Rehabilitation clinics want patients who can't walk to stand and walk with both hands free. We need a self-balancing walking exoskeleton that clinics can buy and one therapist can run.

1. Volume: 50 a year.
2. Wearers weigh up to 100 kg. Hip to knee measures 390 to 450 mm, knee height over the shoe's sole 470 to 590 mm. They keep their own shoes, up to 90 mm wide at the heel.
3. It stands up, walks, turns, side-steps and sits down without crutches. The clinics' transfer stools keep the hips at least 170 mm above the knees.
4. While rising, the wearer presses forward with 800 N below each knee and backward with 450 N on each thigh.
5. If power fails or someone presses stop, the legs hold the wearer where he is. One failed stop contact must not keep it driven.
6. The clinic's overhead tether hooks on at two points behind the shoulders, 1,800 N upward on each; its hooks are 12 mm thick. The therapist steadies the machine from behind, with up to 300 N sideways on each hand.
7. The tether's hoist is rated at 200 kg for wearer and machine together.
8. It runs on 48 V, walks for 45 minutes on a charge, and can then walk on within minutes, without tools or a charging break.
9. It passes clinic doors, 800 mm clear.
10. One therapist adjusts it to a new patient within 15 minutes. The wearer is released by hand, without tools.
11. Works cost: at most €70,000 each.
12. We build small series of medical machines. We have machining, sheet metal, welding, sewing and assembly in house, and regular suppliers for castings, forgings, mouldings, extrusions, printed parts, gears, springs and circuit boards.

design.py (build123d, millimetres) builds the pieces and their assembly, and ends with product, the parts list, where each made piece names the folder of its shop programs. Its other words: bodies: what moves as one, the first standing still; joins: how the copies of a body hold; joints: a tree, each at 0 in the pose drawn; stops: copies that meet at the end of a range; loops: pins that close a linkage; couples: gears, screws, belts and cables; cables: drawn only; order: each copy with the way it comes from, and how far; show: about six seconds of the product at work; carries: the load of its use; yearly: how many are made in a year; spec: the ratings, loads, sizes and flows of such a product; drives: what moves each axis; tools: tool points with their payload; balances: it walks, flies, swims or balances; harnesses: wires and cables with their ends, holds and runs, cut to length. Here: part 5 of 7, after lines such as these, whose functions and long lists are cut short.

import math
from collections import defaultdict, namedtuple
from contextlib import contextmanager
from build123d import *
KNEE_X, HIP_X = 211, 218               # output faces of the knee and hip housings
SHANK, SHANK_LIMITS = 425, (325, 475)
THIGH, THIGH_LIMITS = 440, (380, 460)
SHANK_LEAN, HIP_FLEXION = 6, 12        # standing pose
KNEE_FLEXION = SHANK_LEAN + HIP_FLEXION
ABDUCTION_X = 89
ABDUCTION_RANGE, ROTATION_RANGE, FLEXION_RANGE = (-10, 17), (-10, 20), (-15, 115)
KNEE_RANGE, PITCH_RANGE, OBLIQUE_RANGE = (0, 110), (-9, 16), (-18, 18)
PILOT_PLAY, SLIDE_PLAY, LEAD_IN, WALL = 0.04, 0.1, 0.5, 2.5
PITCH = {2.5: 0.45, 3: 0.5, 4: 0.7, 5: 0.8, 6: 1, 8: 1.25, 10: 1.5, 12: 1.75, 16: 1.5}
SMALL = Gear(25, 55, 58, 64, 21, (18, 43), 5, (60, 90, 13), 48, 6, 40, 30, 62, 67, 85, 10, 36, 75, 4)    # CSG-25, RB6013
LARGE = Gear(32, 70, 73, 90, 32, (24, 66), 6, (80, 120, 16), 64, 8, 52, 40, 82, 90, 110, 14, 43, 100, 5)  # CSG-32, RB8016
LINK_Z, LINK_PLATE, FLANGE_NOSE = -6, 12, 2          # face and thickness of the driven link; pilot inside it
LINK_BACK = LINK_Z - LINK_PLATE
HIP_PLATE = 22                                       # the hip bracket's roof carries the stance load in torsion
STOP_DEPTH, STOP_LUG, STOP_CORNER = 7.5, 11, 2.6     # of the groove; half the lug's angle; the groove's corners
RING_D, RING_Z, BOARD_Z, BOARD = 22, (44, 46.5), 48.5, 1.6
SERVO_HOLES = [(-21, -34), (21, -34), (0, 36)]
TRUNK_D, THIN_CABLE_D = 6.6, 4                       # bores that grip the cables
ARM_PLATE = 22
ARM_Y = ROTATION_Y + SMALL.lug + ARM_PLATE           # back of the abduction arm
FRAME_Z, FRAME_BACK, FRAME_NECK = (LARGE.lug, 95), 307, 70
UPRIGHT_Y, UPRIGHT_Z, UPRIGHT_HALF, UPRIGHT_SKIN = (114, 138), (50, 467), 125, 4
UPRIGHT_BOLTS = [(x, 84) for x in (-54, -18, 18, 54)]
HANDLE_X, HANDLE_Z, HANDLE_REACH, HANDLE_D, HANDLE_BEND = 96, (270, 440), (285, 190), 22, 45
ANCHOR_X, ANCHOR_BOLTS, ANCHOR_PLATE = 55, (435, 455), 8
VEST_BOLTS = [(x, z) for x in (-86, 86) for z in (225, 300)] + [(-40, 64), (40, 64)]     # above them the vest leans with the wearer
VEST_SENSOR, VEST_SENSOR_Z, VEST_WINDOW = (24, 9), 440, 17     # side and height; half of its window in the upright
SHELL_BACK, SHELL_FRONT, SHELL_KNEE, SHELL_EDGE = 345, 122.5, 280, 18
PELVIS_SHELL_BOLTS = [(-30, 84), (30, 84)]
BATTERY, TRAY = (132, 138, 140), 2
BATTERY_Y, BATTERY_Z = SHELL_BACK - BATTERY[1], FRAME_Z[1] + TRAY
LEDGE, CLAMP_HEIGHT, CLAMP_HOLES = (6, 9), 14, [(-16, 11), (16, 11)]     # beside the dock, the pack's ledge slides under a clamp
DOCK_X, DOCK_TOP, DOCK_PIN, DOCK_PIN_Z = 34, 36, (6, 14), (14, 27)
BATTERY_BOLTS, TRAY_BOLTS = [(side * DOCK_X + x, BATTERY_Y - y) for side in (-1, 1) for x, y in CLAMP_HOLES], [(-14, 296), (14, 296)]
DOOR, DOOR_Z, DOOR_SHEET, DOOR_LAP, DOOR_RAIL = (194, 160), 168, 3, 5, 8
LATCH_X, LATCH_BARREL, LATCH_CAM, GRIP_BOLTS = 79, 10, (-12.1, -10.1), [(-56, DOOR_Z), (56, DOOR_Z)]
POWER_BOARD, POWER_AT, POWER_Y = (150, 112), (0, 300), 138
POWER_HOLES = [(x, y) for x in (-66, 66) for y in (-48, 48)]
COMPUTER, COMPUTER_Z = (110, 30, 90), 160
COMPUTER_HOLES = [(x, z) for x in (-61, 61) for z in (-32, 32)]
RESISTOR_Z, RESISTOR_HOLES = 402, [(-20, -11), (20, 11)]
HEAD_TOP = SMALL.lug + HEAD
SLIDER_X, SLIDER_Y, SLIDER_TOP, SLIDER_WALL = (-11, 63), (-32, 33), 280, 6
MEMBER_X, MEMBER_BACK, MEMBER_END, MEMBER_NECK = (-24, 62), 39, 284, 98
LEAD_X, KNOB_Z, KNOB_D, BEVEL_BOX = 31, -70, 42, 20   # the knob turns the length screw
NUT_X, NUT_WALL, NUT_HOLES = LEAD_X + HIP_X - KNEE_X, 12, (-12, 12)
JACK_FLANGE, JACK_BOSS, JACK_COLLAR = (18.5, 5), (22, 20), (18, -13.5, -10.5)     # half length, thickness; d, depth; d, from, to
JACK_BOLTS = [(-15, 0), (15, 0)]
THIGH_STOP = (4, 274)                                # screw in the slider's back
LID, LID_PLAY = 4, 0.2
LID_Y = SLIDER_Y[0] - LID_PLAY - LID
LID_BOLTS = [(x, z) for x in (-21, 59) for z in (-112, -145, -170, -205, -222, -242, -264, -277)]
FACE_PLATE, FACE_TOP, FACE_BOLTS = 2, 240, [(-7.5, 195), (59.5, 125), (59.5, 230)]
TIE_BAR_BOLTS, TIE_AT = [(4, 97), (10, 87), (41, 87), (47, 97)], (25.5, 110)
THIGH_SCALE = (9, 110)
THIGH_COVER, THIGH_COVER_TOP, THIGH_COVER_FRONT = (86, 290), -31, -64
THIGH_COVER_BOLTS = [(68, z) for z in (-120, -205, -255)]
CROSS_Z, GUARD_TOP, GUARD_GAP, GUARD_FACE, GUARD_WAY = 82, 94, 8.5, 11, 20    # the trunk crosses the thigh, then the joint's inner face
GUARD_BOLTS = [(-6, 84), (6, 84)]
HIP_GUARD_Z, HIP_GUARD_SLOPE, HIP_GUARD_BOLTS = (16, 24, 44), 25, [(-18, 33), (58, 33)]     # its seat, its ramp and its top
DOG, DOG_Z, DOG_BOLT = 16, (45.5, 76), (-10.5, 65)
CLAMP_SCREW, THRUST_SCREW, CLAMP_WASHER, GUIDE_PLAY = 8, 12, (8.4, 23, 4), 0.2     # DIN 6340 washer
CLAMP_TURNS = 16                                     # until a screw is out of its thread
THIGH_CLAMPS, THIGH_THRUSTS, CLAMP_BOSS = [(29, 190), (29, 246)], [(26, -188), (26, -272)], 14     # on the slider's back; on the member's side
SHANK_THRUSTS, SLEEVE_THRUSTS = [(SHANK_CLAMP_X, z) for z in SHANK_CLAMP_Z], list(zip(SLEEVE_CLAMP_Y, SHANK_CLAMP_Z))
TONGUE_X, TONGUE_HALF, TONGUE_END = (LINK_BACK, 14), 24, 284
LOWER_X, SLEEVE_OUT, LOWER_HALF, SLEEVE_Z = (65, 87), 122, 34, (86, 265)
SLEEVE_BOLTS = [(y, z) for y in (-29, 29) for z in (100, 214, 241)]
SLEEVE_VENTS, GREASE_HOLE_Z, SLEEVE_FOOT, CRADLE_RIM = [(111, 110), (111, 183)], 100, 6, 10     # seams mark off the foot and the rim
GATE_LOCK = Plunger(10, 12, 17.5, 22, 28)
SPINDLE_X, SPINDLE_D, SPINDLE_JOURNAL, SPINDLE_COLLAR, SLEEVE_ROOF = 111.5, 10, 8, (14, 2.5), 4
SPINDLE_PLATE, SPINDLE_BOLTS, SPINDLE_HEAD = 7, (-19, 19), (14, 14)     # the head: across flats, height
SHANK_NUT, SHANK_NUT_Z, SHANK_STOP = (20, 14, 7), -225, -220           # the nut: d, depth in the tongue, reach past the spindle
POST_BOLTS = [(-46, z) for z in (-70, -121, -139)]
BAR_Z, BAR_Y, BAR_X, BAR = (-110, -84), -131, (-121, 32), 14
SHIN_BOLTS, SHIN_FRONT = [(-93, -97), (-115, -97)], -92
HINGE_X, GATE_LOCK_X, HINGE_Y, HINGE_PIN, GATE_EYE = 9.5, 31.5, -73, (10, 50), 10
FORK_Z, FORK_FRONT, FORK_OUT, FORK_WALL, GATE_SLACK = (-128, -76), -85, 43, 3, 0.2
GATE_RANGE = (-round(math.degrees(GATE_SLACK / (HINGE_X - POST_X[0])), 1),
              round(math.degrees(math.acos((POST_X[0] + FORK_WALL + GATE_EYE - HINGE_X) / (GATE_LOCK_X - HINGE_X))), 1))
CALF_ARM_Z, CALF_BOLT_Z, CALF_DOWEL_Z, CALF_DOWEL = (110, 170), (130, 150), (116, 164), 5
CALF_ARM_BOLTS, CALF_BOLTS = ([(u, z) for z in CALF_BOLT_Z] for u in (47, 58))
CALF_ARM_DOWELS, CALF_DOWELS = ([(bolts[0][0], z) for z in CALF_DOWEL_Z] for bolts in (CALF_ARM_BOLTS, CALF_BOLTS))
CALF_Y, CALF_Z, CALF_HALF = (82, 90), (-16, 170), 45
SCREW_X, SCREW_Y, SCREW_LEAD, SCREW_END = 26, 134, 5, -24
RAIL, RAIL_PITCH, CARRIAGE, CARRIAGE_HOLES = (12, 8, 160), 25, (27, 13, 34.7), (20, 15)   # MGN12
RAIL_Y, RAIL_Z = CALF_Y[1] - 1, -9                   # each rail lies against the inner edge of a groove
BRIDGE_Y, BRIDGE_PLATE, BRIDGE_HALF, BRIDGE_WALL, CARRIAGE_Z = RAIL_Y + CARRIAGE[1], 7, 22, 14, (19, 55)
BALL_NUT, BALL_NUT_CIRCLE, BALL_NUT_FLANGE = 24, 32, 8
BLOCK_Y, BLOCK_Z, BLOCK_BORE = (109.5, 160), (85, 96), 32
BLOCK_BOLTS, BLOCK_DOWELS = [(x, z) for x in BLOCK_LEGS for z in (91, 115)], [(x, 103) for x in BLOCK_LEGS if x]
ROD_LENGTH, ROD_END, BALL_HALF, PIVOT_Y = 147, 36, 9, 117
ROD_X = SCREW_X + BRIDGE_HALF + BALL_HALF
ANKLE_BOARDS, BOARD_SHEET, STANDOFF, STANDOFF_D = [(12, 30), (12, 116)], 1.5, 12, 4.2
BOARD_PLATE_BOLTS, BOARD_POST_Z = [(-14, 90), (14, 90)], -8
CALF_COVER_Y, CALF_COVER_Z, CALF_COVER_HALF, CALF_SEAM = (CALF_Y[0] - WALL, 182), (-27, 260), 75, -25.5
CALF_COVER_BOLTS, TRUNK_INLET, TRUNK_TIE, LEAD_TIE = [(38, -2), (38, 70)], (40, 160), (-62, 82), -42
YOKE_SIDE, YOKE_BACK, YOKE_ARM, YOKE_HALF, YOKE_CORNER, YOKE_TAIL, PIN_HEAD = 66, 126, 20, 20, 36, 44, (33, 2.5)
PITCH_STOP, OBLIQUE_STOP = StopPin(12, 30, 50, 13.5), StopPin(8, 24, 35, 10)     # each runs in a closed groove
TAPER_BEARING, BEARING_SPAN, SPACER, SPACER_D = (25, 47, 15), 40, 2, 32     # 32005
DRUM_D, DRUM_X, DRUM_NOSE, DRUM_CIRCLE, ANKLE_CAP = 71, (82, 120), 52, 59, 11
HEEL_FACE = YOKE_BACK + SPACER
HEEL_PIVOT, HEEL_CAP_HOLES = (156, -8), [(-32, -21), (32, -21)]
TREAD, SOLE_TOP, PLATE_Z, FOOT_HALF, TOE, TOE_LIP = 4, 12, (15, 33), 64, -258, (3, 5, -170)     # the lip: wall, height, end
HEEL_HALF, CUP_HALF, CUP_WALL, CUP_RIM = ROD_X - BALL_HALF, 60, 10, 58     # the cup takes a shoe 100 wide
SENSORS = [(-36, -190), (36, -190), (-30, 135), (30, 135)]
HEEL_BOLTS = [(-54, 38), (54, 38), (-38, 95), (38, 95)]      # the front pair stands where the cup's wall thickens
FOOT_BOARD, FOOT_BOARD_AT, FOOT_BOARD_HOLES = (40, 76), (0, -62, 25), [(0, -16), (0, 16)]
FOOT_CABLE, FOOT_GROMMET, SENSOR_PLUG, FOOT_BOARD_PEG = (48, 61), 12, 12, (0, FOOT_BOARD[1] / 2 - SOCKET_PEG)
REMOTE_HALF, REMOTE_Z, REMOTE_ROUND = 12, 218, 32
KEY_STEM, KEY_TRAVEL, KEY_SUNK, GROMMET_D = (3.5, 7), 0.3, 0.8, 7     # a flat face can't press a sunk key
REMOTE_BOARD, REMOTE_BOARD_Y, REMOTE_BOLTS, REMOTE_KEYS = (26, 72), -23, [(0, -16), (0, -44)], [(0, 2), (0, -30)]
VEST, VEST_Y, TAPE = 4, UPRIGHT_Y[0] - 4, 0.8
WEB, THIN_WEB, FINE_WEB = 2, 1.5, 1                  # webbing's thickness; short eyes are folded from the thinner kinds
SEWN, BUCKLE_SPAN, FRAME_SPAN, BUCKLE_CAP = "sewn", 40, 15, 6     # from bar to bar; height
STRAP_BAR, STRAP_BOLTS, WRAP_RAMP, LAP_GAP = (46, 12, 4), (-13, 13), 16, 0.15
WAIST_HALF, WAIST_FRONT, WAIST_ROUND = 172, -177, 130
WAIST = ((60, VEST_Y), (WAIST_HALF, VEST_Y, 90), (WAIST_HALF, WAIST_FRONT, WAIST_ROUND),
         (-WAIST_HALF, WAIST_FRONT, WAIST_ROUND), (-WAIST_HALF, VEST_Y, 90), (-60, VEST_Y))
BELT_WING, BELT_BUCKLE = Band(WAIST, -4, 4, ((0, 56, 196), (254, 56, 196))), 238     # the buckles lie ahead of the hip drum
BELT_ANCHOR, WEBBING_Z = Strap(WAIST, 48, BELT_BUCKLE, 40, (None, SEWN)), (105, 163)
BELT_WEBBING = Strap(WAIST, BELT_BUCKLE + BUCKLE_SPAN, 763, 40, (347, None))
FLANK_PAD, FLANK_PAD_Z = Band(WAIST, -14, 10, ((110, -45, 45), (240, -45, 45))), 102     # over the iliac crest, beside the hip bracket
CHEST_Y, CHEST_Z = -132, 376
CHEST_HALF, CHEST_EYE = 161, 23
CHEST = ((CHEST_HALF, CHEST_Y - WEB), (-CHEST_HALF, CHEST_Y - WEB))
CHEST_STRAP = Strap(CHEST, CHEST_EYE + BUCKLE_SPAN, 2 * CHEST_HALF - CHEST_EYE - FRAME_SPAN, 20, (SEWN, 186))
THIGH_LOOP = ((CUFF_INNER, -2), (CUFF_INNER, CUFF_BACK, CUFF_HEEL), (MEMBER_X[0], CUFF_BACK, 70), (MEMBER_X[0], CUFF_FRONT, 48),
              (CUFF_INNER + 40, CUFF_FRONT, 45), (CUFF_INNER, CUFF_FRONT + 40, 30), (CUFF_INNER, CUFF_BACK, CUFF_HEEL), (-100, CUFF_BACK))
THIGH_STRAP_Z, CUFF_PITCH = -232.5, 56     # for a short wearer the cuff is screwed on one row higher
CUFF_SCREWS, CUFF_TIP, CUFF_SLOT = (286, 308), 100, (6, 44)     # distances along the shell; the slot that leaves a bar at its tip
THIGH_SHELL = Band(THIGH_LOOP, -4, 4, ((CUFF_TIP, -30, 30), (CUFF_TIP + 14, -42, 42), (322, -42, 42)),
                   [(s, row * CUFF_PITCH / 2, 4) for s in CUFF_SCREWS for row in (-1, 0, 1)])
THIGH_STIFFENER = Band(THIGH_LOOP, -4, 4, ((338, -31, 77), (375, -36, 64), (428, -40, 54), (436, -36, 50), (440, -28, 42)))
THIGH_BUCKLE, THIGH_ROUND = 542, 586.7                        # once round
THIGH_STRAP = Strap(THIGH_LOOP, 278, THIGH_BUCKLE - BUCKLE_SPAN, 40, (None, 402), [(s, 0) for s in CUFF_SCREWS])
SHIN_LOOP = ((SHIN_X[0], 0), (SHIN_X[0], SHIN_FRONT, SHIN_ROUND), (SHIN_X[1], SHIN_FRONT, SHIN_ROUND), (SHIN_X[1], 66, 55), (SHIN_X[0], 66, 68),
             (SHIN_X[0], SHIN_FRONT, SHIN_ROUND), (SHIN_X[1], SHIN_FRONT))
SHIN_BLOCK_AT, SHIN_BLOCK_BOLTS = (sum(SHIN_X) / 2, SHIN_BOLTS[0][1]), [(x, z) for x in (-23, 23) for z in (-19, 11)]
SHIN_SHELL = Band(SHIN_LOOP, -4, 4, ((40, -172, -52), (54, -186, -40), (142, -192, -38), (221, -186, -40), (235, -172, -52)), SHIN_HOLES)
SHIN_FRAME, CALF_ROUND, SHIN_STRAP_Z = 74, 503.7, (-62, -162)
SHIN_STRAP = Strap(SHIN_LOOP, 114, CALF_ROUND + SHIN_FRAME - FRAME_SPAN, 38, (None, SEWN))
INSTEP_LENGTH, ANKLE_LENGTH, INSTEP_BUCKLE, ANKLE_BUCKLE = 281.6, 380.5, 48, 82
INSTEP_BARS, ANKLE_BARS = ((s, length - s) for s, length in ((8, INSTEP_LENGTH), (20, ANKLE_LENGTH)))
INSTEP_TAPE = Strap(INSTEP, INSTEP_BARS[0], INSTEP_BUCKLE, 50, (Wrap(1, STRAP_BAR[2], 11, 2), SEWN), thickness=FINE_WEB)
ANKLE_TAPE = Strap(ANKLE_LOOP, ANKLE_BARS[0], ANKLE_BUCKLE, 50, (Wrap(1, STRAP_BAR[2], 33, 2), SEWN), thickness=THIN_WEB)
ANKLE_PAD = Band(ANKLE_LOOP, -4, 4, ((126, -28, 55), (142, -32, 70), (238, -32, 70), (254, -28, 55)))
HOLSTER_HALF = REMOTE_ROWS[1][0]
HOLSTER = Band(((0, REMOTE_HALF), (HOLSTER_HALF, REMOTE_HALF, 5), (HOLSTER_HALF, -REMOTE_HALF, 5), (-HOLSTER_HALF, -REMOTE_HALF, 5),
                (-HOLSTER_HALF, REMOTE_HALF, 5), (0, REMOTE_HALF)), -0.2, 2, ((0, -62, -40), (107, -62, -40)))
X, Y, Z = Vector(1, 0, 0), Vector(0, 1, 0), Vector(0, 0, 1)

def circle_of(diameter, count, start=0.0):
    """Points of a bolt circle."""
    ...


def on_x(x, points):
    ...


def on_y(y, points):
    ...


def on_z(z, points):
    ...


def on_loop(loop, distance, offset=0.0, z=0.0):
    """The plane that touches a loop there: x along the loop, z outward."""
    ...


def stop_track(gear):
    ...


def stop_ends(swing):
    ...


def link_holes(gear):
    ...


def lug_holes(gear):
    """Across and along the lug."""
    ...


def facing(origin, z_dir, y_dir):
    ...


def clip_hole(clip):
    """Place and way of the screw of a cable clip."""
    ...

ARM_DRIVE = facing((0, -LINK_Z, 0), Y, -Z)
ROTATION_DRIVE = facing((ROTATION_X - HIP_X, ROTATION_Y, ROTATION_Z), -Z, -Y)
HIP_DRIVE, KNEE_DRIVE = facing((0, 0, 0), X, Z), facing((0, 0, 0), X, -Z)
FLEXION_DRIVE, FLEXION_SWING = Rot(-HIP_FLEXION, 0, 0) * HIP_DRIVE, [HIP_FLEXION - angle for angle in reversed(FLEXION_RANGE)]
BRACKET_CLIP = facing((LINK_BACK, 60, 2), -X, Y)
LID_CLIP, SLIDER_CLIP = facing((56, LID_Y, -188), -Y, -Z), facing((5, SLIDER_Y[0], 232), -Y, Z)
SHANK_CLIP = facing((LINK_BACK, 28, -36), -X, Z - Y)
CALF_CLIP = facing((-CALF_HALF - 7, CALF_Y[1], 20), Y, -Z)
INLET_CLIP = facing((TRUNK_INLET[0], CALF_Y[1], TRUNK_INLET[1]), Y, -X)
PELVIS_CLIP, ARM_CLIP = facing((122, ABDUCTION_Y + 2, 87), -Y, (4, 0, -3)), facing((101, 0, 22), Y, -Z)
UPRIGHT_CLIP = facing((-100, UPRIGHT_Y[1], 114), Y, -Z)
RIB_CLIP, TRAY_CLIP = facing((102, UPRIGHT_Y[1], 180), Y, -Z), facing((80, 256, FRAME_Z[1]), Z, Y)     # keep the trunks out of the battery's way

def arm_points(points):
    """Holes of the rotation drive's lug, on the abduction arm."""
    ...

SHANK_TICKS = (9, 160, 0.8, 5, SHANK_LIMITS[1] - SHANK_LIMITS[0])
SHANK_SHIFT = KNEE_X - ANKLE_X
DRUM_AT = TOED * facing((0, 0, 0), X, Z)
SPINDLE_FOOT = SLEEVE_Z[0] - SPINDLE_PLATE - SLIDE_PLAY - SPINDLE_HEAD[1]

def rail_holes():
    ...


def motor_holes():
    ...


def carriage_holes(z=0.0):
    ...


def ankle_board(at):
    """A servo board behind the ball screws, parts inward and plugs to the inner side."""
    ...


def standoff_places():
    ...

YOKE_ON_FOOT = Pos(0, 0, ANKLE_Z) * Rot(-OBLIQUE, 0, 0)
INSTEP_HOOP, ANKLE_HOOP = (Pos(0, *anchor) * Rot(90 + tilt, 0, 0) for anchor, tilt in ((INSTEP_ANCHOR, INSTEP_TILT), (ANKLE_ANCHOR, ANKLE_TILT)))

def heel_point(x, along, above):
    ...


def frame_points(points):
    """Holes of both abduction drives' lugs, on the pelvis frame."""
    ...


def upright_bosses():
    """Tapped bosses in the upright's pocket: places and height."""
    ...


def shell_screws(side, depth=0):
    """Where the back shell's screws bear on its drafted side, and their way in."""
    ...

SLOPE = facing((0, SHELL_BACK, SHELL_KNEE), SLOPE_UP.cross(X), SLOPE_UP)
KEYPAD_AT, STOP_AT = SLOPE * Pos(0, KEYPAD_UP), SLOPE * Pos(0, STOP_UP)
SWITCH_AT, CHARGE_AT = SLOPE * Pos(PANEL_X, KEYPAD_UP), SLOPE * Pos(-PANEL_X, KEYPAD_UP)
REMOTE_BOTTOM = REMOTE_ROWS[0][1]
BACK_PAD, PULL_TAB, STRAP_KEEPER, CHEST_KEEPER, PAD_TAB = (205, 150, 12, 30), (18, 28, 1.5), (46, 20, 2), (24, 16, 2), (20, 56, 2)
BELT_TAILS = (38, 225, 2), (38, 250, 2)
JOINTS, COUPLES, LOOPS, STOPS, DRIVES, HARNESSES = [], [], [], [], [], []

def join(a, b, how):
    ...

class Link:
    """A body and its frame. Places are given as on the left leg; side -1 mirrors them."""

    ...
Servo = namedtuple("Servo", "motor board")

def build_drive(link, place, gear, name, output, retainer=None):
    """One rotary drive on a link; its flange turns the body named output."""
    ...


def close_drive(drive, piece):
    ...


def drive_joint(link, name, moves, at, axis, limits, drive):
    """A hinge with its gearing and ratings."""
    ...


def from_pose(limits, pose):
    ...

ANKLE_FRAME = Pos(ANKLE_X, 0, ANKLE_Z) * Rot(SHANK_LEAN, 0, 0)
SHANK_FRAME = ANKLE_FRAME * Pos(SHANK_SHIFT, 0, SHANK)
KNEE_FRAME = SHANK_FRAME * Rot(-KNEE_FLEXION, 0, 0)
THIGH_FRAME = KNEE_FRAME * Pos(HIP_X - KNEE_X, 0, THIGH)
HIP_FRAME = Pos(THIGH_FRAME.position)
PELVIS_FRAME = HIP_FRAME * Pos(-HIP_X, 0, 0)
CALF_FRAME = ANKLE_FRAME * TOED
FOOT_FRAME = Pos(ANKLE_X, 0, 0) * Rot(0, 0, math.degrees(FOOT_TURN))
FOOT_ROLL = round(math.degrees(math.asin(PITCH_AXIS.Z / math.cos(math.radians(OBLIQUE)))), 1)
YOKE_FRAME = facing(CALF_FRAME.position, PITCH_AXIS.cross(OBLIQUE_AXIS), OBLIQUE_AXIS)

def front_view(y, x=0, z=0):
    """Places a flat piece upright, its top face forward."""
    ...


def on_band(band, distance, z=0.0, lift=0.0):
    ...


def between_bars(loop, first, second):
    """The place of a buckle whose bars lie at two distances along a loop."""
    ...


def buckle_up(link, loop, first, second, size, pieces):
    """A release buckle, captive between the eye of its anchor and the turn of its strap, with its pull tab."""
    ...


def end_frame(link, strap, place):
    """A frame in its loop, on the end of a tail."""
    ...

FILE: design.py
class Leg:
    """Builds one leg from the pelvis down, and keeps what the wiring needs."""

    def __init__(self, side):
        self.side, self.name = side, "left" if side > 0 else "right"
        link = lambda body, frame: Link(self.own(body), frame, side)
        self.pelvis = Link("pelvis", PELVIS_FRAME, side)
        self.arm = link("abduction arm", PELVIS_FRAME * Pos(ABDUCTION_X, ARM_Y, 0))
        self.hip, self.thigh, self.slider = link("hip bracket", HIP_FRAME), link("thigh", THIGH_FRAME), link("lower thigh", KNEE_FRAME)
        self.shank, self.lower, self.calf = link("shank", SHANK_FRAME), link("lower shank", ANKLE_FRAME), link("lower shank", CALF_FRAME)
        self.gate, self.yoke, self.foot = link("shin gate", SHANK_FRAME), link("yoke", YOKE_FRAME), link("foot", FOOT_FRAME)
        # a piece that is alike front and back, or top and bottom, serves the right leg turned round
        self.turned, self.upturned = Rot(0, 0, 90 - 90 * side), Rot(0, 90 - 90 * side, 0)
        self.holds = {}
        self.unloaded = {self.own("hip flexion"): 38, self.own("knee"): 55}     # lengths are set with the foot off the floor, in this pose
        self.build_hip()
        self.build_thigh()
        self.build_shank()
        self.build_foot()
        self.build_actuators()

    def own(self, name):
        return f"{self.name} {name}"

    def build_hip(self):
        pelvis, arm, hip = self.pelvis, self.arm, self.hip
        with pelvis.group(self.own("abduction drive"), -Z):
            self.abduction = build_drive(pelvis, Pos(ABDUCTION_X, ARM_Y, 0) * ARM_DRIVE, LARGE, self.own("hip abduction"), arm.body)
        pelvis.screws("Cap", 8, 25, on_z(FRAME_Z[1] - 9, frame_points(lug_holes(LARGE))[:4]), Z)
        self.holds["pelvis"] = pelvis.clip(PELVIS_CLIP)
        with arm.group(self.own("buffered arm"), -Y, 20):
            self.buffers(arm, arm.fit(arm.handed("Abduction arm")), LARGE, ARM_DRIVE, ABDUCTION_RANGE)
        seat = arm.unmirrored(ARM_DRIVE)
        seat.screws("Sunk", 8, 30, on_z(LINK_Z - ARM_PLATE, link_holes(LARGE)), -Z)
        with arm.group(self.own("rotation drive"), -Y):
            self.rotation = build_drive(hip.within(body=arm.body), ROTATION_DRIVE, SMALL, self.own("hip rotation"), hip.body)
        arm.screws("Cap", 8, 25, on_y(-8, arm_points(lug_holes(SMALL))), Y)
        self.holds["arm"] = arm.clip(ARM_CLIP)
        with hip.group(self.own("buffered bracket"), Z, 20):
            bracket = hip.fit(hip.handed("Hip bracket"))
            self.buffers(hip, bracket, SMALL, ROTATION_DRIVE, ROTATION_RANGE)
            self.buffers(hip, bracket, SMALL, FLEXION_DRIVE, FLEXION_SWING)
        self.bolt_on(hip, ROTATION_DRIVE, HIP_PLATE)
        self.holds["bracket"] = hip.clip(BRACKET_CLIP)
        drive_joint(pelvis, self.own("hip abduction"), arm.body, (ABDUCTION_X, ARM_Y, 0), -Y, ABDUCTION_RANGE, self.abduction)
        drive_joint(hip.within(body=arm.body), self.own("hip rotation"), hip.body, ROTATION_DRIVE.position, Z, ROTATION_RANGE, self.rotation)

    @staticmethod
    def buffers(link, copy, gear, drive_place, swing):
        for angle, way in zip(stop_ends(swing), (Y, -Y)):
            end = link.within(drive_place * Rot(0, 0, angle))
            end.fit(f"Stop buffer {gear.size}", facing((sum(stop_track(gear)) / 2, 0, LINK_Z - STOP_DEPTH / 2), way, Z), Z, 12, to=copy, by="glue")

    @staticmethod
    def bolt_on(link, drive_place, plate=LINK_PLATE):
        link.unmirrored(drive_place).screws("Sunk", 6, plate + 8, on_z(LINK_Z - plate, link_holes(SMALL)), -Z)

    def clamp(self, link, name, into, points, out, pulls=False):
        """Two screws that clamp a telescope; gives the half turn that frees it."""
        loose = {}
        for level, at in zip(("lower", "upper"), sorted(points, key=lambda p: p.Z)):
            body, place = self.own(f"{name} {level} clamp"), facing(at, out, Z)
            screw = link.screws("Cap", CLAMP_SCREW, 25, [at], out, body)[0] if pulls else link.fit("Thrust screw", place, out, 25, body)
            link.unmirrored(place).joint(body, "screw", body, (0, 0, 0), Z, (0, 360 * CLAMP_TURNS), pitch=PITCH[CLAMP_SCREW],
                                         comes_out=True, holds_by=[screw, into])
            loose[body] = 180
        return loose

    def build_thigh(self):
        thigh, slider, lug_bolts = self.thigh, self.slider, [p[::-1] for p in lug_holes(SMALL)]
        knob, screw = self.own("thigh knob"), self.own("thigh screw")
        with thigh.group(self.own("upper thigh"), X):
            self.flexion = build_drive(thigh, HIP_DRIVE, SMALL, self.own("hip flexion"), self.hip.body)
            self.member = thigh.fit(thigh.handed("Thigh member"), way=-Z)
            thigh.screws("Cap", 8, 25, on_z(-HEAD_TOP, lug_bolts), -Z, travel=240)
            _, self.knob_shaft, spindle = thigh.unit([("Bevel case", None), ("Bevel input", knob), ("Length screw", screw)], Pos(LEAD_X, 0, KNOB_Z), -Z, 240)
            thigh.within(Pos(LEAD_X, 0, 0)).screws("Cap", 4, 16, on_z(-HEAD_TOP - JACK_FLANGE[1], JACK_BOLTS), -Z, travel=240)
        self.bolt_on(thigh.within(body=self.hip.body), HIP_DRIVE)
        with slider.group(self.own("lower thigh"), -Z, 140):
            self.knee = build_drive(slider, KNEE_DRIVE, SMALL, self.own("knee"), self.shank.body, retainer="Knee retainer")
            self.box = slider.fit(slider.handed("Thigh slider"))
            slider.screws("Cap", 8, 25, on_z(HEAD_TOP, lug_bolts), Z, path=[30 * Z, -70 * Y])
            nut = slider.fit("Length nut", Pos(NUT_X, 0, SLIDER_TOP))
            slider.screws("Button", 3, 10, [(NUT_X + x, 0, SLIDER_TOP + 3) for x in NUT_HOLES], Z)
            slider.fit("Knee dog", self.turned, -X, 30)
            slider.screws("Sunk", 5, 35, on_y(SLIDER_Y[0], [DOG_BOLT]), -Y)
            face = SLIDER_Y[0] + FACE_PLATE
            with slider.group(self.own("slider plate"), -Y):
                self.slider_plate = slider.fit(slider.handed("Slider plate"), front_view(face))
                slider.fit("Clinch nut", facing(clip_hole(SLIDER_CLIP)[0][0] + Y * FACE_PLATE, Y, Z), Y, to=self.slider_plate, by="press")
                self.tie_bar = slider.fit("Tie bar", front_view(face + 4, TIE_AT[0]), Y)
                slider.screws("Sunk", 3, 6, on_y(SLIDER_Y[0], TIE_BAR_BOLTS), -Y)
            slider.screws("Sunk", 2.5, 8, on_y(SLIDER_Y[0], FACE_BOLTS), -Y)
            slider.fit("Thigh scale", front_view(face, SLIDER_X[0] + THIGH_SCALE[0] / 2, HEAD_TOP), -Y, to=self.box, by="glue")
            self.holds["slider"] = slider.clip(SLIDER_CLIP, screw=5)
        stop, = slider.screws("Cap", 4, 8, on_y(SLIDER_Y[1], [THIGH_STOP]), Y)
        self.lid = thigh.fit("Thigh lid", front_view(LID_Y + LID / 2) * self.upturned * Pos(0, 0, -LID / 2), -Y)
        thigh.screws("Button", 3, 12, on_y(LID_Y, LID_BOLTS), -Y)
        self.holds["lid"] = thigh.clip(LID_CLIP, screw=5)
        seats, side = on_y(MEMBER_BACK, THIGH_CLAMPS), SLIDER_X[1] + KNEE_X - HIP_X
        slider.put([slider.copy("Clamp washer", facing(at, Y, Z)) for at in seats], Y, 10)
        free = {**self.unloaded, **self.clamp(slider, "thigh back", self.box, [at + Y * CLAMP_WASHER[2] for at in seats], Y, pulls=True),
                **self.clamp(thigh, "thigh side", self.member, on_x(side + THRUST_SCREW, THIGH_THRUSTS), X)}
        limits = from_pose(THIGH_LIMITS, THIGH)
        length = thigh.joint(self.own("thigh length"), "slide", slider.body, (LEAD_X, 0, -MEMBER_END), -Z, limits, after=free)
        thigh.unmirrored(Pos(LEAD_X, 0, KNOB_Z)).joint(knob, "hinge", knob, (0, 0, 0), -Y, after=free,
                                                       holds_by=[nut, spindle])              # the thread locks itself
        thigh.unmirrored(Pos(LEAD_X, 0, KNOB_Z)).joint(screw, "hinge", screw, (0, 0, 0), Z, after=free)
        COUPLES.append({"follows": screw, "drive": knob, "ratio": 1, "between": [spindle, self.knob_shaft], "unit": True})
        COUPLES.append({"follows": length, "drive": screw, "ratio": PITCH[12] / 360, "between": [nut, spindle]})
        STOPS.extend({"joint": length, "at": end, "between": [stop, self.member]} for end in limits)
        drive_joint(self.hip, self.own("hip flexion"), thigh.body, (0, 0, 0), -X, from_pose(FLEXION_RANGE, HIP_FLEXION), self.flexion)

    def build_shank(self):
        shank, lower = self.shank, self.lower
        with shank.group(self.own("upper shank"), -X, 60):
            self.tongue = shank.fit(shank.handed("Upper shank"))
            with shank.group(self.own("shin post"), X, 60):
                self.build_gate()
            shank.screws("Sunk", 6, 25, on_x(LINK_BACK, POST_BOLTS), -X)
            self.holds["shank"] = shank.clip(SHANK_CLIP)
        self.bolt_on(self.slider.within(body=shank.body), KNEE_DRIVE)
        with lower.group(self.own("lower shank"), -X, 70):
            self.guide = lower.fit(lower.handed("Lower shank"))
            lower.fit("Shank scale", facing((LOWER_X[0], -10, SHANK_STOP + SHANK_LIMITS[0] - SHANK_TICKS[3]), -X, Z), -X, to=self.guide, by="glue")
            drum = lower.within(DRUM_AT)
            cartridge = drum.fit("Ankle drum")
            drum.screws("Cap", 4, 40, on_z(DRUM_X[1] - 8, circle_of(DRUM_CIRCLE, 6)), Z)
            self.pitch_rings = self.bearing_pair(drum.within(Pos(0, 0, YOKE_SIDE)), cartridge)
            lower.dowels(CALF_DOWEL, 12, on_x(LOWER_X[0] + 6, CALF_ARM_DOWELS), -X, self.guide)
            arm = lower.fit("Calf arm", Pos(0, 0, sum(CALF_ARM_Z) / 2) * self.upturned * Pos(0, 0, -sum(CALF_ARM_Z) / 2), -X)
            lower.screws("Cap", 6, 25, on_x(LOWER_X[1] - 8, CALF_ARM_BOLTS), X)
            self.calf.dowels(CALF_DOWEL, 12, on_y(CALF_Y[0] - 6, CALF_DOWELS), Y, arm)
        with lower.group(self.own("shank sleeve"), X):
            spindle, nut = self.build_spindle()
        lower.screws("Cap", 4, 35, on_x(SLEEVE_OUT - 10, SLEEVE_BOLTS), X)
        stop, = shank.screws("Cap", 4, 8, [(LINK_BACK, 0, SHANK_STOP)], -X, travel=100)
        side = on_x(TONGUE_X[1] + SHANK_SHIFT + THRUST_SCREW, [(self.side * y, z) for y, z in SLEEVE_THRUSTS])
        free = {**self.unloaded, **self.clamp(lower, "shank back", self.guide, on_y(TONGUE_HALF + THRUST_SCREW, SHANK_THRUSTS), Y),
                **self.clamp(lower, "shank side", self.sleeve, side, X)}
        limits = from_pose(SHANK_LIMITS, SHANK)
        length = shank.joint(self.own("shank length"), "slide", lower.body, (0, 0, SHANK_STOP), -Z, limits, after=free)
        screw = self.own("shank spindle")
        lower.unmirrored(Pos(SPINDLE_X, 0, SLEEVE_Z[0])).joint(screw, "hinge", screw, (0, 0, 0), -Z, after=free,
                                                               holds_by=[nut, spindle])      # the thread locks itself
        COUPLES.append({"follows": length, "drive": screw, "ratio": PITCH[SPINDLE_D] / 360, "between": [nut, spindle]})
        STOPS.extend({"joint": length, "at": end, "between": [stop, self.guide]} for end in limits)
        drive_joint(self.slider, self.own("knee"), shank.body, (0, 0, 0), X, from_pose(KNEE_RANGE, KNEE_FLEXION), self.knee)

    def build_spindle(self):
        lower, body, flats, height = self.lower, self.own("shank spindle"), *SPINDLE_HEAD
        axis, under = lower.within(Pos(SPINDLE_X, 0, 0)), SLEEVE_Z[0] - SPINDLE_PLATE
        self.sleeve = lower.fit("Shank sleeve", self.turned)
        lower.screws("Cap", 4, 3, [(SLEEVE_OUT, 0, GREASE_HOLE_Z)], X)      # plugs the greasing hole
        with axis.group(body, -Z, 200):
            spindle = axis.fit("Shank spindle", body=body)
            nut = axis.fit("Shank nut", facing((0, 0, SHANK + SHANK_NUT_Z), X, Z), body=self.shank.body)
            axis.fit("Spindle plate", Pos(0, 0, under), -Z, 30)
            head = axis.fit("Spindle head", Pos(0, 0, SPINDLE_FOOT), -Z, 20, body)
            axis.dowels(3, flats, [(0, -flats / 2, SPINDLE_FOOT + height / 2)], Y, head, body)
        axis.screws("Sunk", 5, 16, [(0, y, under) for y in SPINDLE_BOLTS], -Z)
        return spindle, nut

    def build_gate(self):
        shank, gate, lock = self.shank, self.gate.body, self.own("gate lock")
        self.post = shank.fit(shank.handed("Shin post"))
        self.bar = self.gate.fit("Shin bar", Pos(0, 0, sum(BAR_Z) / 2) * self.upturned * Pos(0, 0, -sum(BAR_Z) / 2), -Y)
        shank.dowels(*HINGE_PIN, [(HINGE_X, HINGE_Y, FORK_Z[1] - HINGE_PIN[1])], Z, self.post)
        seat = (GATE_LOCK_X, HINGE_Y, FORK_Z[0])
        lock_body, pin = shank.unit([("Gate lock body", None), ("Gate lock pin", lock)], facing(seat, -Z, Y), [-31 * Z, -40 * Y])
        shank.joint(lock, "slide", lock, seat, -Z, (0, GATE_LOCK.lift), holds_by=[lock_body, pin])     # its spring keeps it in
        shank.joint(gate, "hinge", gate, (HINGE_X, HINGE_Y, sum(BAR_Z) / 2), Z, GATE_RANGE, after={lock: GATE_LOCK.lift}, holds_by=[pin, self.bar])
        STOPS.extend({"joint": gate, "at": end, "between": [self.bar, self.post]} for end in GATE_RANGE)

    def bearing_pair(self, link, housing):
        """Two tapered roller bearings, back to back; the link's origin is on the yoke's face."""
        rings = []
        for z, way in ((SPACER, -Z), (SPACER + BEARING_SPAN - TAPER_BEARING[2], Z)):
            if rings:
                link.fit("Bearing spacer", Pos(0, 0, SPACER + TAPER_BEARING[2]), travel=30, body=self.yoke.body)
            outer, inner = link.unit([("Taper bearing outer", None), ("Taper bearing inner", self.yoke.body)], Pos(0, 0, z), way, 18)
            join(outer, housing, "press")
            rings.append(inner)
        return rings

    def build_foot(self):
        yoke, foot = self.yoke, self.foot
        pitch_pin, oblique_pin = facing((YOKE_SIDE, 0, 0), X, Z), facing((0, YOKE_BACK, 0), Y, Z)
        with yoke.group(self.own("foot and yoke"), -X, 56):
            cross = yoke.fit("Yoke", self.upturned)
            pins = []
            for seat in (yoke.within(pitch_pin), yoke.within(oblique_pin)):
                pins.append(seat.fit("Ankle pin", way=-Z, travel=75, to=cross, by="press"))
                seat.fit("Spacer ring")
            yoke.dowels(*PITCH_STOP[:2], [(YOKE_SIDE + PITCH_STOP.proud - PITCH_STOP.length, PITCH_STOP.radius, 0)], X, cross)
            with yoke.group(self.own("heel"), Y, 60):
                heel = foot.fit("Heel bracket")
                heel_rings = self.bearing_pair(foot.within(YOKE_ON_FOOT * oblique_pin), heel)
                foot.within(YOKE_ON_FOOT).dowels(*OBLIQUE_STOP[:2], [(-OBLIQUE_STOP.radius, HEEL_FACE + OBLIQUE_STOP.length - OBLIQUE_STOP.proud, 0)], -Y, heel)
                x, y = FOOT_CABLE
                foot.fit("Blanking plug", Pos(x, y, CUP_RIM), travel=10, to=heel, by="press")
                grommet = foot.fit("Foot grommet", Pos(-x, y, CUP_RIM), travel=10, to=heel, by="press")
                self.holds["heel"] = foot.hold(grommet, (-x, y, CUP_RIM - 3), -Z)
            for pin, rings in zip(pins, (self.pitch_rings, heel_rings)):
                for inner in rings:
                    join(inner, pin, "press")
            yoke.within(oblique_pin).fit("Lock nut", Pos(0, 0, SPACER + BEARING_SPAN), travel=12)
            cap = foot.within(YOKE_ON_FOOT * oblique_pin * Pos(0, 0, SPACER + BEARING_SPAN))
            cap.fit("Heel cap", travel=14)
            cap.screws("Button", 3, 8, on_z(3, HEEL_CAP_HOLES), Z)
            with foot.group(self.own("foot plate"), -Z, 30):
                self.plate = foot.fit("Foot plate")
                tray = foot.unmirrored(Pos(FOOT_BOARD_AT) * Rot(0, 180, 0))
                self.foot_board = tray.fit("Foot board")
                tray.screws("Button", 3, 8, on_z(BOARD, FOOT_BOARD_HOLES), Z)
                self.sensors = [foot.unmirrored().fit("Force sensor", Pos(x, y), -Z) for x, y in SENSORS]
                foot.screws("Sunk", 5, 12, on_z(PLATE_Z[1], SENSORS), Z)
            foot.screws("Cap", 6, 20, on_z(PLATE_Z[0] + 8, HEEL_BOLTS), -Z)
        yoke.within(pitch_pin).fit("Lock nut", Pos(0, 0, SPACER + BEARING_SPAN))
        cap = self.lower.within(DRUM_AT * Pos(0, 0, DRUM_X[1]))
        cap.fit("Ankle cap")
        cap.screws("Cap", 3, 10, on_z(4, circle_of(DRUM_CIRCLE, 2, 90)), Z)
        self.calf.joint(self.own("ankle pitch"), "hinge", yoke.body, (DRUM_X[0], 0, 0), -X, from_pose(PITCH_RANGE, SHANK_LEAN))
        yoke.joint(self.own("ankle oblique"), "hinge", foot.body, (0, HEEL_FACE, 0), Y, from_pose(OBLIQUE_RANGE, FOOT_ROLL))

    def build_actuators(self):
        calf, rods = self.calf, []
        self.motors, self.ankle_drives = [], []
        with calf.group(self.own("ankle actuators"), Y):
            self.calf_frame = calf.fit(calf.handed("Calf frame"))
            self.holds["inlet"], self.holds["calf"] = calf.clip(INLET_CLIP), calf.clip(CALF_CLIP, "Small cable clip")
            for x in (-SCREW_X, SCREW_X):
                calf.fit("Rail", Pos(x, RAIL_Y, RAIL_Z), Y)
            calf.screws("Cap", 3, 10, on_y(RAIL_Y + RAIL[1] - 4.5, rail_holes()), Y)
            calf.dowels(CALF_DOWEL, 12, on_y(CALF_Y[1] - 6, BLOCK_DOWELS), Y, self.calf_frame)
            calf.fit("Screw block", way=Y)
            calf.screws("Sunk", 5, 20, on_y(CALF_Y[0], BLOCK_BOLTS), -Y)
            for hand, name, joint, other in ((1, "outer", "ankle pitch", "ankle oblique"), (-1, "inner", "ankle oblique", "ankle pitch")):
                rods.append(self.build_actuator(hand, self.own(name), self.own(joint), self.own(other)))
            calf.fit("Board post", facing((0, CALF_Y[1], BOARD_POST_Z), Y, Z), Y)
            calf.screws("Sunk", 4, 16, [(0, CALF_Y[0], BOARD_POST_Z)], -Y)
            with calf.group(self.own("board plate"), Y):
                self.board_plate = calf.fit("Board plate", front_view(BLOCK_Y[1] + BOARD_SHEET / 2) * self.upturned * Pos(0, 0, -BOARD_SHEET / 2))
                for place in standoff_places():
                    calf.fit("Standoff", place, -Y, to=self.board_plate, by="press")
            calf.screws("Button", 4, 8, on_y(BLOCK_Y[1] + BOARD_SHEET, BOARD_PLATE_BOLTS + [(0, BOARD_POST_Z)]), Y)
            for at in ANKLE_BOARDS:
                seat = calf.unmirrored(ankle_board(at))
                self.ankle_drives.append(Servo(seat, seat.fit("Servo board", Pos(0, 0, BOARD) * Rot(0, 180, 0))))
                seat.screws("Button", 3, 8, on_z(BOARD, SERVO_HOLES), Z)
        calf.screws("Cap", 6, 20, on_y(CALF_Y[1], CALF_BOLTS), Y)
        for rod in rods:
            self.build_rod(*rod)

    def build_actuator(self, hand, name, joint, other):
        """Carriage, ball screw and motor on one side of the calf."""
        carriage, screw = name + " carriage", name + " ball screw"
        heel = (CALF_FRAME.inverse() * FOOT_FRAME * Pos(heel_point(hand * ROD_X, *HEEL_PIVOT))).position
        pivot = Vector(hand * ROD_X, PIVOT_Y, heel.Z + math.sqrt(ROD_LENGTH ** 2 - (hand * ROD_X - heel.X) ** 2 - (PIVOT_Y - heel.Y) ** 2))
        lane = self.calf.within(Pos(hand * SCREW_X, 0, 0))
        axis, rider = lane.within(Pos(0, SCREW_Y, 0)), lane.within(Pos(0, 0, pivot.Z), carriage)
        with rider.group(carriage, -Z, 140):
            bridge = rider.fit("Bridge")
            for z in CARRIAGE_Z:
                rider.fit("Rail slider", Pos(0, RAIL_Y, z), -Y)
                rider.screws("Sunk", 3, 10, on_y(BRIDGE_Y + BRIDGE_PLATE, carriage_holes(z)), Y)
        case, spindle = axis.unit([("Ankle motor", None), ("Ball screw", screw)], Location(), Z, 150)
        axis.screws("Cap", 4, 16, on_z(BLOCK_Z[1] + 6, motor_holes()), Z)
        nut = rider.fit("Ball nut", Pos(0, SCREW_Y, 0), -Z, 70)             # run on from its transfer sleeve
        rider.screws("Cap", 4, 12, [(x, SCREW_Y + y, 4 - BRIDGE_WALL / 2 - BALL_NUT_FLANGE) for x, y in circle_of(BALL_NUT_CIRCLE, 2)], -Z)
        self.motors.append((case, axis))
        travel = RAIL_Z + CARRIAGE[2] / 2 - CARRIAGE_Z[0], BLOCK_Z[0] - BRIDGE_WALL / 2
        lane.joint(carriage, "slide", carriage, (0, RAIL_Y, pivot.Z), Z, from_pose(travel, pivot.Z))
        axis.unmirrored().joint(screw, "hinge", screw, (0, 0, BLOCK_Z[1]), -Z)
        COUPLES.append({"follows": screw, "drive": carriage, "ratio": 360 / SCREW_LEAD, "between": [spindle, nut], "unit": True})
        # both motors share each ankle axis; each is listed for one axis, with what the two give together
        rated, peak, speed = (95, 250, 260) if hand > 0 else (38, 100, 300)
        DRIVES.append({"joint": joint, "by": [case, spindle], "with": other, "rated": rated, "peak": peak, "speed": speed, "brake": True})
        return hand, name + " rod", carriage, pivot, heel

    def build_rod(self, hand, name, carriage, pivot, heel):
        up = (pivot - heel).normalized()
        rod = self.calf.within(facing(pivot, up, up.cross(X)), name)
        upper = self.calf.within(Pos(pivot), carriage)
        lower = self.foot.within(Pos(heel_point(hand * ROD_X, *HEEL_PIVOT)))
        with rod.group(name, hand * X, 25):
            rod.fit("Rod")
            for end, ball, way in ((Location(), upper, Z), (Pos(0, 0, -ROD_LENGTH) * Rot(180, 0, 0), lower, -Z)):
                rod.fit("Jam nut", end * Pos(0, 0, -ROD_END) * Rot(180, 0, 30), way, 25)
                rod.put([rod.copy("Rod end", end), ball.copy("Rod ball")], way, 30)
        for ball in (upper, lower):
            self.rod_screw, = ball.screws("Button", 8, 30, [(hand * BALL_HALF, 0, 0)], hand * X)
        upper.joint(name, "ball", name, (0, 0, 0), X, (-16, 16))
        LOOPS.append({"between": [name, self.foot.body], "type": "ball", "at": lower.point(0, 0, 0), "axis": lower.way(X)})

    def close_covers(self):
        thigh, calf, foot = self.thigh, self.calf, self.foot
        with foot.group(self.own("sole"), -Z):
            sole = foot.fit("Sole plate")
            foot.fit("Tread", way=-Z, to=sole, by="glue")
            foot.fit("Sole gasket", Pos(0, 0, SOLE_TOP), to=sole, by="glue")
        foot.screws("Sunk", 5, 12, on_z(TREAD, SENSORS), -Z)
        for drive, cover in ((self.abduction, "End cover 32"), (self.rotation, "End cover 25"), (self.flexion, "Drum cover"), (self.knee, "Drum cover")):
            close_drive(drive, cover)
        for name, piece, link, along in (("hip guard", "Trunk clamp", thigh, -1), ("knee guard", "Joint guard", self.slider, 1)):
            seat = link.within(facing((LINK_BACK, 0, 0), -X, along * Z))
            guard = seat.fit(piece, travel=30)
            self.holds[name] = {**link.hold(guard, (LINK_BACK - TRUNK_D / 2 + 0.1, -along * GUARD_WAY, along * 64), Z), "after": guard}
            seat.screws("Sunk", 3, 16, on_z(GUARD_FACE, GUARD_BOLTS), Z)
        self.hip.fit(self.hip.handed("Hip guard"), way=-X, travel=30)
        self.hip.screws("Button", 3, 8, on_x(LINK_BACK - WALL, HIP_GUARD_BOLTS), -X)
        thigh.fit(thigh.handed("Thigh cover"), front_view(LID_Y, LEAD_X, KNOB_Z), -Y)
        thigh.screws("Tapping", 2.9, 13, on_y(LID_Y + LID, THIGH_COVER_BOLTS), Y)
        thigh.fit("Thigh knob", front_view(THIGH_COVER_FRONT, LEAD_X, KNOB_Z), -Y, body=self.own("thigh knob"), to=self.knob_shaft, by="glue")
        for hand, piece, way in ((1, "Outer calf cover", X), (-1, "Inner calf cover", [-46 * X, 100 * Y])):
            calf.fit(calf.handed(piece), way=way)
            calf.screws("Button", 3, 8, on_y(CALF_COVER_Y[0], [(hand * x, z) for x, z in CALF_COVER_BOLTS]), -Y)

    def strap_in(self):
        cuff = self.thigh.within(Pos(0, 0, THIGH_STRAP_Z))
        shell = self.thigh_shell = cuff.fit("Thigh shell", self.upturned, Y)
        cuff.screws("Button", 4, 8, [on_loop(THIGH_LOOP, s, THIGH_SHELL.offset, z).origin for s, z, _ in THIGH_SHELL.holes if z], -X)
        cuff.fit("Thigh liner", self.upturned, "tied", to=shell, by="glue")
        pad = cuff.fit(cuff.handed("Thigh pad"), way="tied", to=shell, by="glue")
        stiffener = cuff.fit(cuff.handed("Thigh stiffener"), way="tied", to=pad, by="glue")
        cuff.sew(cuff.handed("Thigh piping"), Location(), stiffener)
        _, strap = buckle_up(cuff, THIGH_LOOP, THIGH_BUCKLE, THIGH_STRAP.end, 40, ("Thigh anchor", "Thigh strap"))     # the anchor's eye is captive in the shell's slot
        join(strap, stiffener, "sew")
        cuff.anchor(4, 12, [on_loop(THIGH_LOOP, s, THIGH_SHELL.offset - WEB).origin for s in CUFF_SCREWS], -X)
        for piece in ("Thigh hook tape", "Thigh strap tail"):
            cuff.sew(piece, self.upturned, strap)
        for distance, z in ((376, 40), (372, -31)):
            cuff.sew("Pad tab", on_band(THIGH_STIFFENER, distance, z), stiffener)
        cuff.sew("Zip pull", on_band(THIGH_STIFFENER, 404, -58) * Rot(0, 0, 180), stiffener)

        gate, block = self.gate, front_view(SHIN_FRONT, *SHIN_BLOCK_AT)
        with gate.group(self.own("shin shell"), Z, 160):
            spacer = gate.fit("Shin block", block)
            for x, y in SHIN_BLOCK_BOLTS:
                gate.fit("Threaded insert", block * Pos(x, y), Y, 10, to=spacer, by="press")
            shell = self.shin_shell = gate.fit(gate.handed("Shin shell"), way=Y)
            gate.within(block).screws("Sunk", 3, 10, on_z(-SHIN_SHELL.thickness, SHIN_BLOCK_BOLTS), -Z)
        gate.screws("Sunk", 5, 35, on_y(SHIN_FRONT + SHIN_SHELL.thickness, SHIN_BOLTS), Y)
        gate.fit(gate.handed("Shin pad"), way="tied", to=shell, by="glue")
        for z in SHIN_STRAP_Z:                      # each strap is sewn to its frame, goes round the calf, and peels off the hook tape
            level = gate.within(Pos(0, 0, z))
            frame = level.fit("Strap loop 40", between_bars(SHIN_LOOP, SHIN_FRAME, SHIN_FRAME - FRAME_SPAN) * Rot(0, 0, 90 - 90 * self.side), -Y, 20)
            hooks = level.fit("Shin hook tape", self.upturned, "threaded", to=shell, by="glue")
            join(hooks, frame, "tie")
            strap = level.fit("Shin strap", self.upturned, "threaded", to=frame, by="tie")
            level.sew("Strap keeper", on_loop(SHIN_LOOP, SHIN_STRAP.start + 10, 2 * WEB, 3 if z > -100 else -1).location, strap)
        self.shank.fit("Post strap", Pos(0, 0, FORK_Z[1] + 12.5) * self.upturned, "tied", to=self.post, by="glue")

        for name, place, tape, bars in (("Instep", INSTEP_HOOP, INSTEP_TAPE, INSTEP_BARS), ("Ankle", ANKLE_HOOP, ANKLE_TAPE, ANKLE_BARS)):
            hoop = self.foot.within(place)
            anchor, strap = buckle_up(hoop, tape.loop, tape.end, tape.end + BUCKLE_SPAN, 50, (name + " anchor", name + " strap"))
            for band, at, under, ply in zip((anchor, strap), bars, (2 * tape.thickness + LAP_GAP, WEB), (tape.thickness, WEB)):
                seat = hoop.within(on_loop(tape.loop, at, under).location)
                join(band, seat.fit("Strap bar", way=[(STRAP_BAR[0] + 3) * Y, 20 * Z]), "tie")
                seat.anchor(4, 16, [Vector(0, z, STRAP_BAR[2] + ply) for z in STRAP_BOLTS], Z)
            for piece in ("hook tape", "strap tail"):
                hoop.sew(f"{name} {piece}", self.upturned, strap)
        pad = hoop.sew("Ankle pad", Location(), strap)
        hoop.sew("Strap keeper", on_band(ANKLE_PAD, ANKLE_LENGTH / 2, 47), pad)


trunk = Link("pelvis", PELVIS_FRAME)
POWER_PLACE = facing((POWER_AT[0], POWER_Y, POWER_AT[1]), Y, Z)
COMPUTER_Y = upright_bosses()[1][1]


def build_back_unit():
    trunk.fit("Upright", way=-Y)
    trunk.screws("Cap", 8, 30, on_y(UPRIGHT_Y[0] + 9, UPRIGHT_BOLTS), -Y)
    for x in (-ANCHOR_X, ANCHOR_X):
        trunk.fit("Tether anchor", front_view(UPRIGHT_Y[0] + ANCHOR_PLATE, x), -Y)
        trunk.screws("Sunk", 8, 20, [(x, UPRIGHT_Y[0], z) for z in ANCHOR_BOLTS], -Y)
    trunk.fit("Power board", POWER_PLACE, Y)
    trunk.within(POWER_PLACE).screws("Button", 3, 6, on_z(BOARD, POWER_HOLES), Z)
    trunk.fit("Computer", Pos(0, COMPUTER_Y, COMPUTER_Z), Y)
    trunk.screws("Button", 3, 8, [(x, COMPUTER_Y + 2, COMPUTER_Z + z) for x, z in COMPUTER_HOLES], Y)
    trunk.fit("Brake resistor", Pos(0, UPRIGHT_Y[1], RESISTOR_Z), Y)
    trunk.screws("Button", 3, 8, [(x, UPRIGHT_Y[1] + 2, RESISTOR_Z + z) for x, z in RESISTOR_HOLES], Y)
    trunk.fit("Battery tray", Pos(0, 0, FRAME_Z[1]), Y, 200)
    trunk.screws("Sunk", 3, 10, on_z(BATTERY_Z, TRAY_BOLTS), Z)
    for piece, x in (("Battery clamp", -DOCK_X), ("Battery dock", DOCK_X)):
        trunk.fit(piece, Pos(x, BATTERY_Y, BATTERY_Z) * Rot(0, 0, 180), Z, 40)
    for leg in LEGS:
        leg.holds.update(rib=leg.pelvis.clip(RIB_CLIP), tray=leg.pelvis.clip(TRAY_CLIP))
    return trunk.clip(UPRIGHT_CLIP, "Small cable clip"), trunk.screws("Button", 5, 25, on_z(BATTERY_Z + CLAMP_HEIGHT, BATTERY_BOLTS), Z)[-1]


def close_back_unit():
    trunk.fit("Pelvis shell", way=Y, travel=140)
    trunk.screws("Cap", 4, 12, on_y(FRAME_BACK + 4, PELVIS_SHELL_BOLTS), Y)
    drawer = trunk.within(body="battery")
    pack, unlocked = drawer.fit("Battery", Pos(0, 0, BATTERY_Z), Y, 200), {}
    with trunk.group("back shell", Y, 240):
        shell, out = trunk.fit("Back shell"), Plane(SLOPE).z_dir
        trunk.fit("Door rail", front_view(SHELL_BACK - WALL), -Y, 230, to=shell, by="glue")
        trunk.fit("Keypad", KEYPAD_AT, out, to=shell, by="glue")
        trunk.fit("Stop button", STOP_AT, out)
        trunk.fit("Stop button nut", STOP_AT, -out, 40)
        for piece, place in (("Main switch", SWITCH_AT), ("Charge socket", CHARGE_AT)):
            trunk.fit(piece, place, out)
            trunk.fit("Panel nut", place, -out, 40)
        with drawer.group("battery door", -Z, 170):
            drawer.fit("Battery door", facing((0, SHELL_BACK, 0), Y, Z))
            for name, side in (("left battery latch", 1), ("right battery latch", -1)):
                latch = drawer.within(facing((side * LATCH_X, SHELL_BACK + DOOR_SHEET, DOOR_Z), Y, side * X))
                barrel, knob = latch.unit([("Latch body", None), ("Latch knob", name)], Location(), Z, 30)
                latch.fit("Panel nut", Pos(0, 0, WALL - DOOR_SHEET), -Z, 30)
                cam = latch.fit("Latch cam", way=-Z, travel=30, body=name)
                latch.screws("Button", 4, 8, [(0, 0, LATCH_CAM[0])], -Z, name)
                unlocked[latch.joint(name, "hinge", name, (0, 0, 0), side * Z, (0, 90), holds_by=[barrel, knob])] = 90       # its detent holds it
    drawer.fit("Battery grip", Pos(0, SHELL_BACK + DOOR_SHEET, 0), Y, 30)
    drawer.screws("Button", 5, 25, on_y(SHELL_BACK + DOOR_SHEET + CLAMP_HEIGHT, GRIP_BOLTS), Y)
    trunk.joint("battery", "slide", "battery", (0, BATTERY_Y, BATTERY_Z), Y, (0, BATTERY[1] + 10), after=unlocked, comes_out=True, holds_by=[cam, shell])
    STOPS.append({"joint": "battery", "at": 0, "between": [pack, "Battery dock-1"]})
    for side in (-1, 1):
        seats, way = shell_screws(side)
        trunk.screws("Button", 4, 10, seats, -way)
        trunk.fit("Handle", Pos(side * HANDLE_X, UPRIGHT_Y[1], 0), Y, 220)
        trunk.screws("Cap", 8, 30, [(side * HANDLE_X, UPRIGHT_Y[0] + 9, z) for z in HANDLE_Z], -Y)


REMOTE_AT = (Vector(WAIST_ROUND - WAIST_HALF, WAIST_FRONT + WAIST_ROUND, REMOTE_Z) - Vector(HOLSTER_HALF - 5, REMOTE_HALF - 5)
             - Y.rotate(Axis.Z, -REMOTE_ROUND) * (WAIST_ROUND + WEB + HOLSTER.offset + HOLSTER.thickness + 5))
remote = trunk.within(Pos(REMOTE_AT) * front_view(0))


def dress():
    with trunk.group("vest", -Y):
        vest = trunk.fit("Vest back", front_view(UPRIGHT_Y[0]))
        trunk.fit("Vest sensor", facing((0, UPRIGHT_Y[0], VEST_SENSOR_Z), Y, Z), Y, to=vest, by="glue")
    trunk.anchor(5, 12, on_y(VEST_Y, VEST_BOLTS), -Y)
    trunk.fit("Back pad", front_view(VEST_Y, 0, 312), -Y, to=vest, by="glue")
    wing, belt = (trunk.sew(piece, Location(), vest) for piece in ("Belt wing", "Belt"))      # they part on the wearer's left
    for side, half in ((1, wing), (-1, belt)):
        trunk.fit("Flank pad", Pos(0, 0, FLANK_PAD_Z) * Rot(0, 90 - 90 * side, 0), -side * X, 50, to=half, by="glue")
    webbing = []
    for z, piece, (_, length, thickness), hang in zip(WEBBING_Z, ("Long", "Short"), BELT_TAILS[::-1], (Rot(0, 0, -11), Rot(0, -4, 0))):
        level = trunk.within(Pos(0, 0, z))
        anchor, strap = buckle_up(level, WAIST, BELT_BUCKLE, BELT_WEBBING.start, 40, ("Belt anchor", "Belt webbing"))
        join(anchor, wing, "sew")
        join(strap, belt, "sew")
        level.sew("Belt hook tape", Location(), strap)
        root = on_loop(WAIST, 328, 3 * WEB, 16).location * Rot(0, 0, 90) * hang
        end_frame(level, level.sew(piece + " belt tail", root * Pos(length / 2, 0), strap), root * Pos(length - 20, 0, thickness))
        webbing.append(strap)
    panel = trunk.sew("Belt panel", Location(), webbing[0])
    trunk.sew("Belt badge", Location(), panel)
    for side in (1, -1):
        shoulder = trunk.within(Plane.YZ.location)
        hand = "left" if side > 0 else "right"
        strap = shoulder.sew(f"Shoulder strap {hand}", Location(), vest)
        shoulder.fit(f"Shoulder pad {hand}", way="tied", to=strap, by="glue")
        shoulder.sew(f"Shoulder webbing {hand}", Location(), strap)
        shoulder.sew(f"Shoulder keeper {hand}", Location(), strap)
    chest = trunk.within(Pos(0, 0, CHEST_Z))
    frame = chest.fit("Strap loop 20", between_bars(CHEST, CHEST_STRAP.end, CHEST_STRAP.end + FRAME_SPAN), -Y, 6)
    anchor, strap = buckle_up(chest, CHEST, CHEST_EYE, CHEST_STRAP.start, 20, ("Chest anchor", "Chest strap"))
    join(anchor, "Shoulder webbing left-1", "sew")
    for end in (strap, chest.sew("Chest anchor", Rot(0, 180, 0), "Shoulder webbing right-1")):
        join(end, frame, "tie")
    chest.sew("Chest hook tape", Location(), strap)
    chest.sew("Chest keeper", on_loop(CHEST, CHEST_STRAP.turns[1] + CHEST_KEEPER[1] / 2, 3 * WEB).location, strap)
    holster = trunk.sew("Controller loop", Pos(REMOTE_AT), webbing[1])
    with remote.group("hand controller", Y):
        front = remote.fit("Controller front")
        with remote.group("controller board", -Z):
            board = remote.fit("Controller board", Pos(0, REMOTE_BOARD_Y, -BOARD))
            for name, (x, y) in zip(("upper key", "lower key"), REMOTE_KEYS):
                switch, stem = remote.unit([("Key switch", None), ("Key switch stem", name)], Pos(x, y), Z)
                join(switch, board, "solder")
                remote.fit("Controller key", Pos(x, y), body=name, to=stem, by="glue")
                remote.joint(name, "slide", name, (x, y, 3), -Z, (0, KEY_TRAVEL), holds_by=[switch, stem])     # its dome springs back
        remote.fit("Cable grommet", facing((0, REMOTE_BOTTOM, 0), -Y, Z), -Z)
        remote.fit("Controller back", way=-Z)
        remote.screws("Tapping", 2.9, 13, on_z(7 - REMOTE_HALF, REMOTE_BOLTS), -Z)
    join(holster, front, "clamp")                       # the loop is elastic, and the controller pulls out


trunk.fit("Pelvis frame")
LEGS = [Leg(1), Leg(-1)]
REMOTE_HOLD, LAST_BEFORE_WIRING = build_back_unit()
for leg in LEGS:
    leg.close_covers()
close_back_unit()
for leg in LEGS:
    leg.strap_in()
dress()

# ======================================================================== wiring
# Rails: battery, 48 V 40 A, through its dock, the main fuse and two DC contactors to the leg trunks (20 A fuse each; 4 A walking,
#   15 A rising, and the computer holds a leg's peaks to 30 A for a second). The first contactor charges the bridges
#   through a resistor before the second closes.
#   RUN, 48 V 1.5 A a leg, from before the contactors through two transistors: brakes, gate drivers and logic of the legs.
#   12 V 3 A, behind the main switch: computer, contactor coils. 5 V: keypad, vest sensor. 3.3 V: hand controller.
#   Charge socket, 2 A through a 3 A fuse; its third pole tells the board to keep the contactors open.
# Each trunk carries 48 V on two pairs, RUN and that leg's CAN bus from board to board: abduction, rotation, flexion, knee,
#   both ankle boards. Only RUN and CAN go on to the foot.
# A servo board drives its motor, whose leads are soldered to J3; its brake, and at the ankle the motor's encoder, on J4. The encoders of the rotary
#   drives sit on the board. The foot board reads the four force sensors. The boards' lights are read with the covers off.
# Either contact of the stop button, or the brake resistor's thermal switch, drops a contactor and cuts RUN:
#   the bridges lose their gates, and the springs close all twelve brakes, whatever the motors feed back.

TRUNK_CONTACT, BUS_PAIR = {"amps": 10.5, "mm2": 1.5}, ("2x0.08 twisted robot cable", 2)     # Micro-Fit's high-conductivity terminals


def socket(board, ref, **more):
    return {"board": board, "ref": ref, **more}
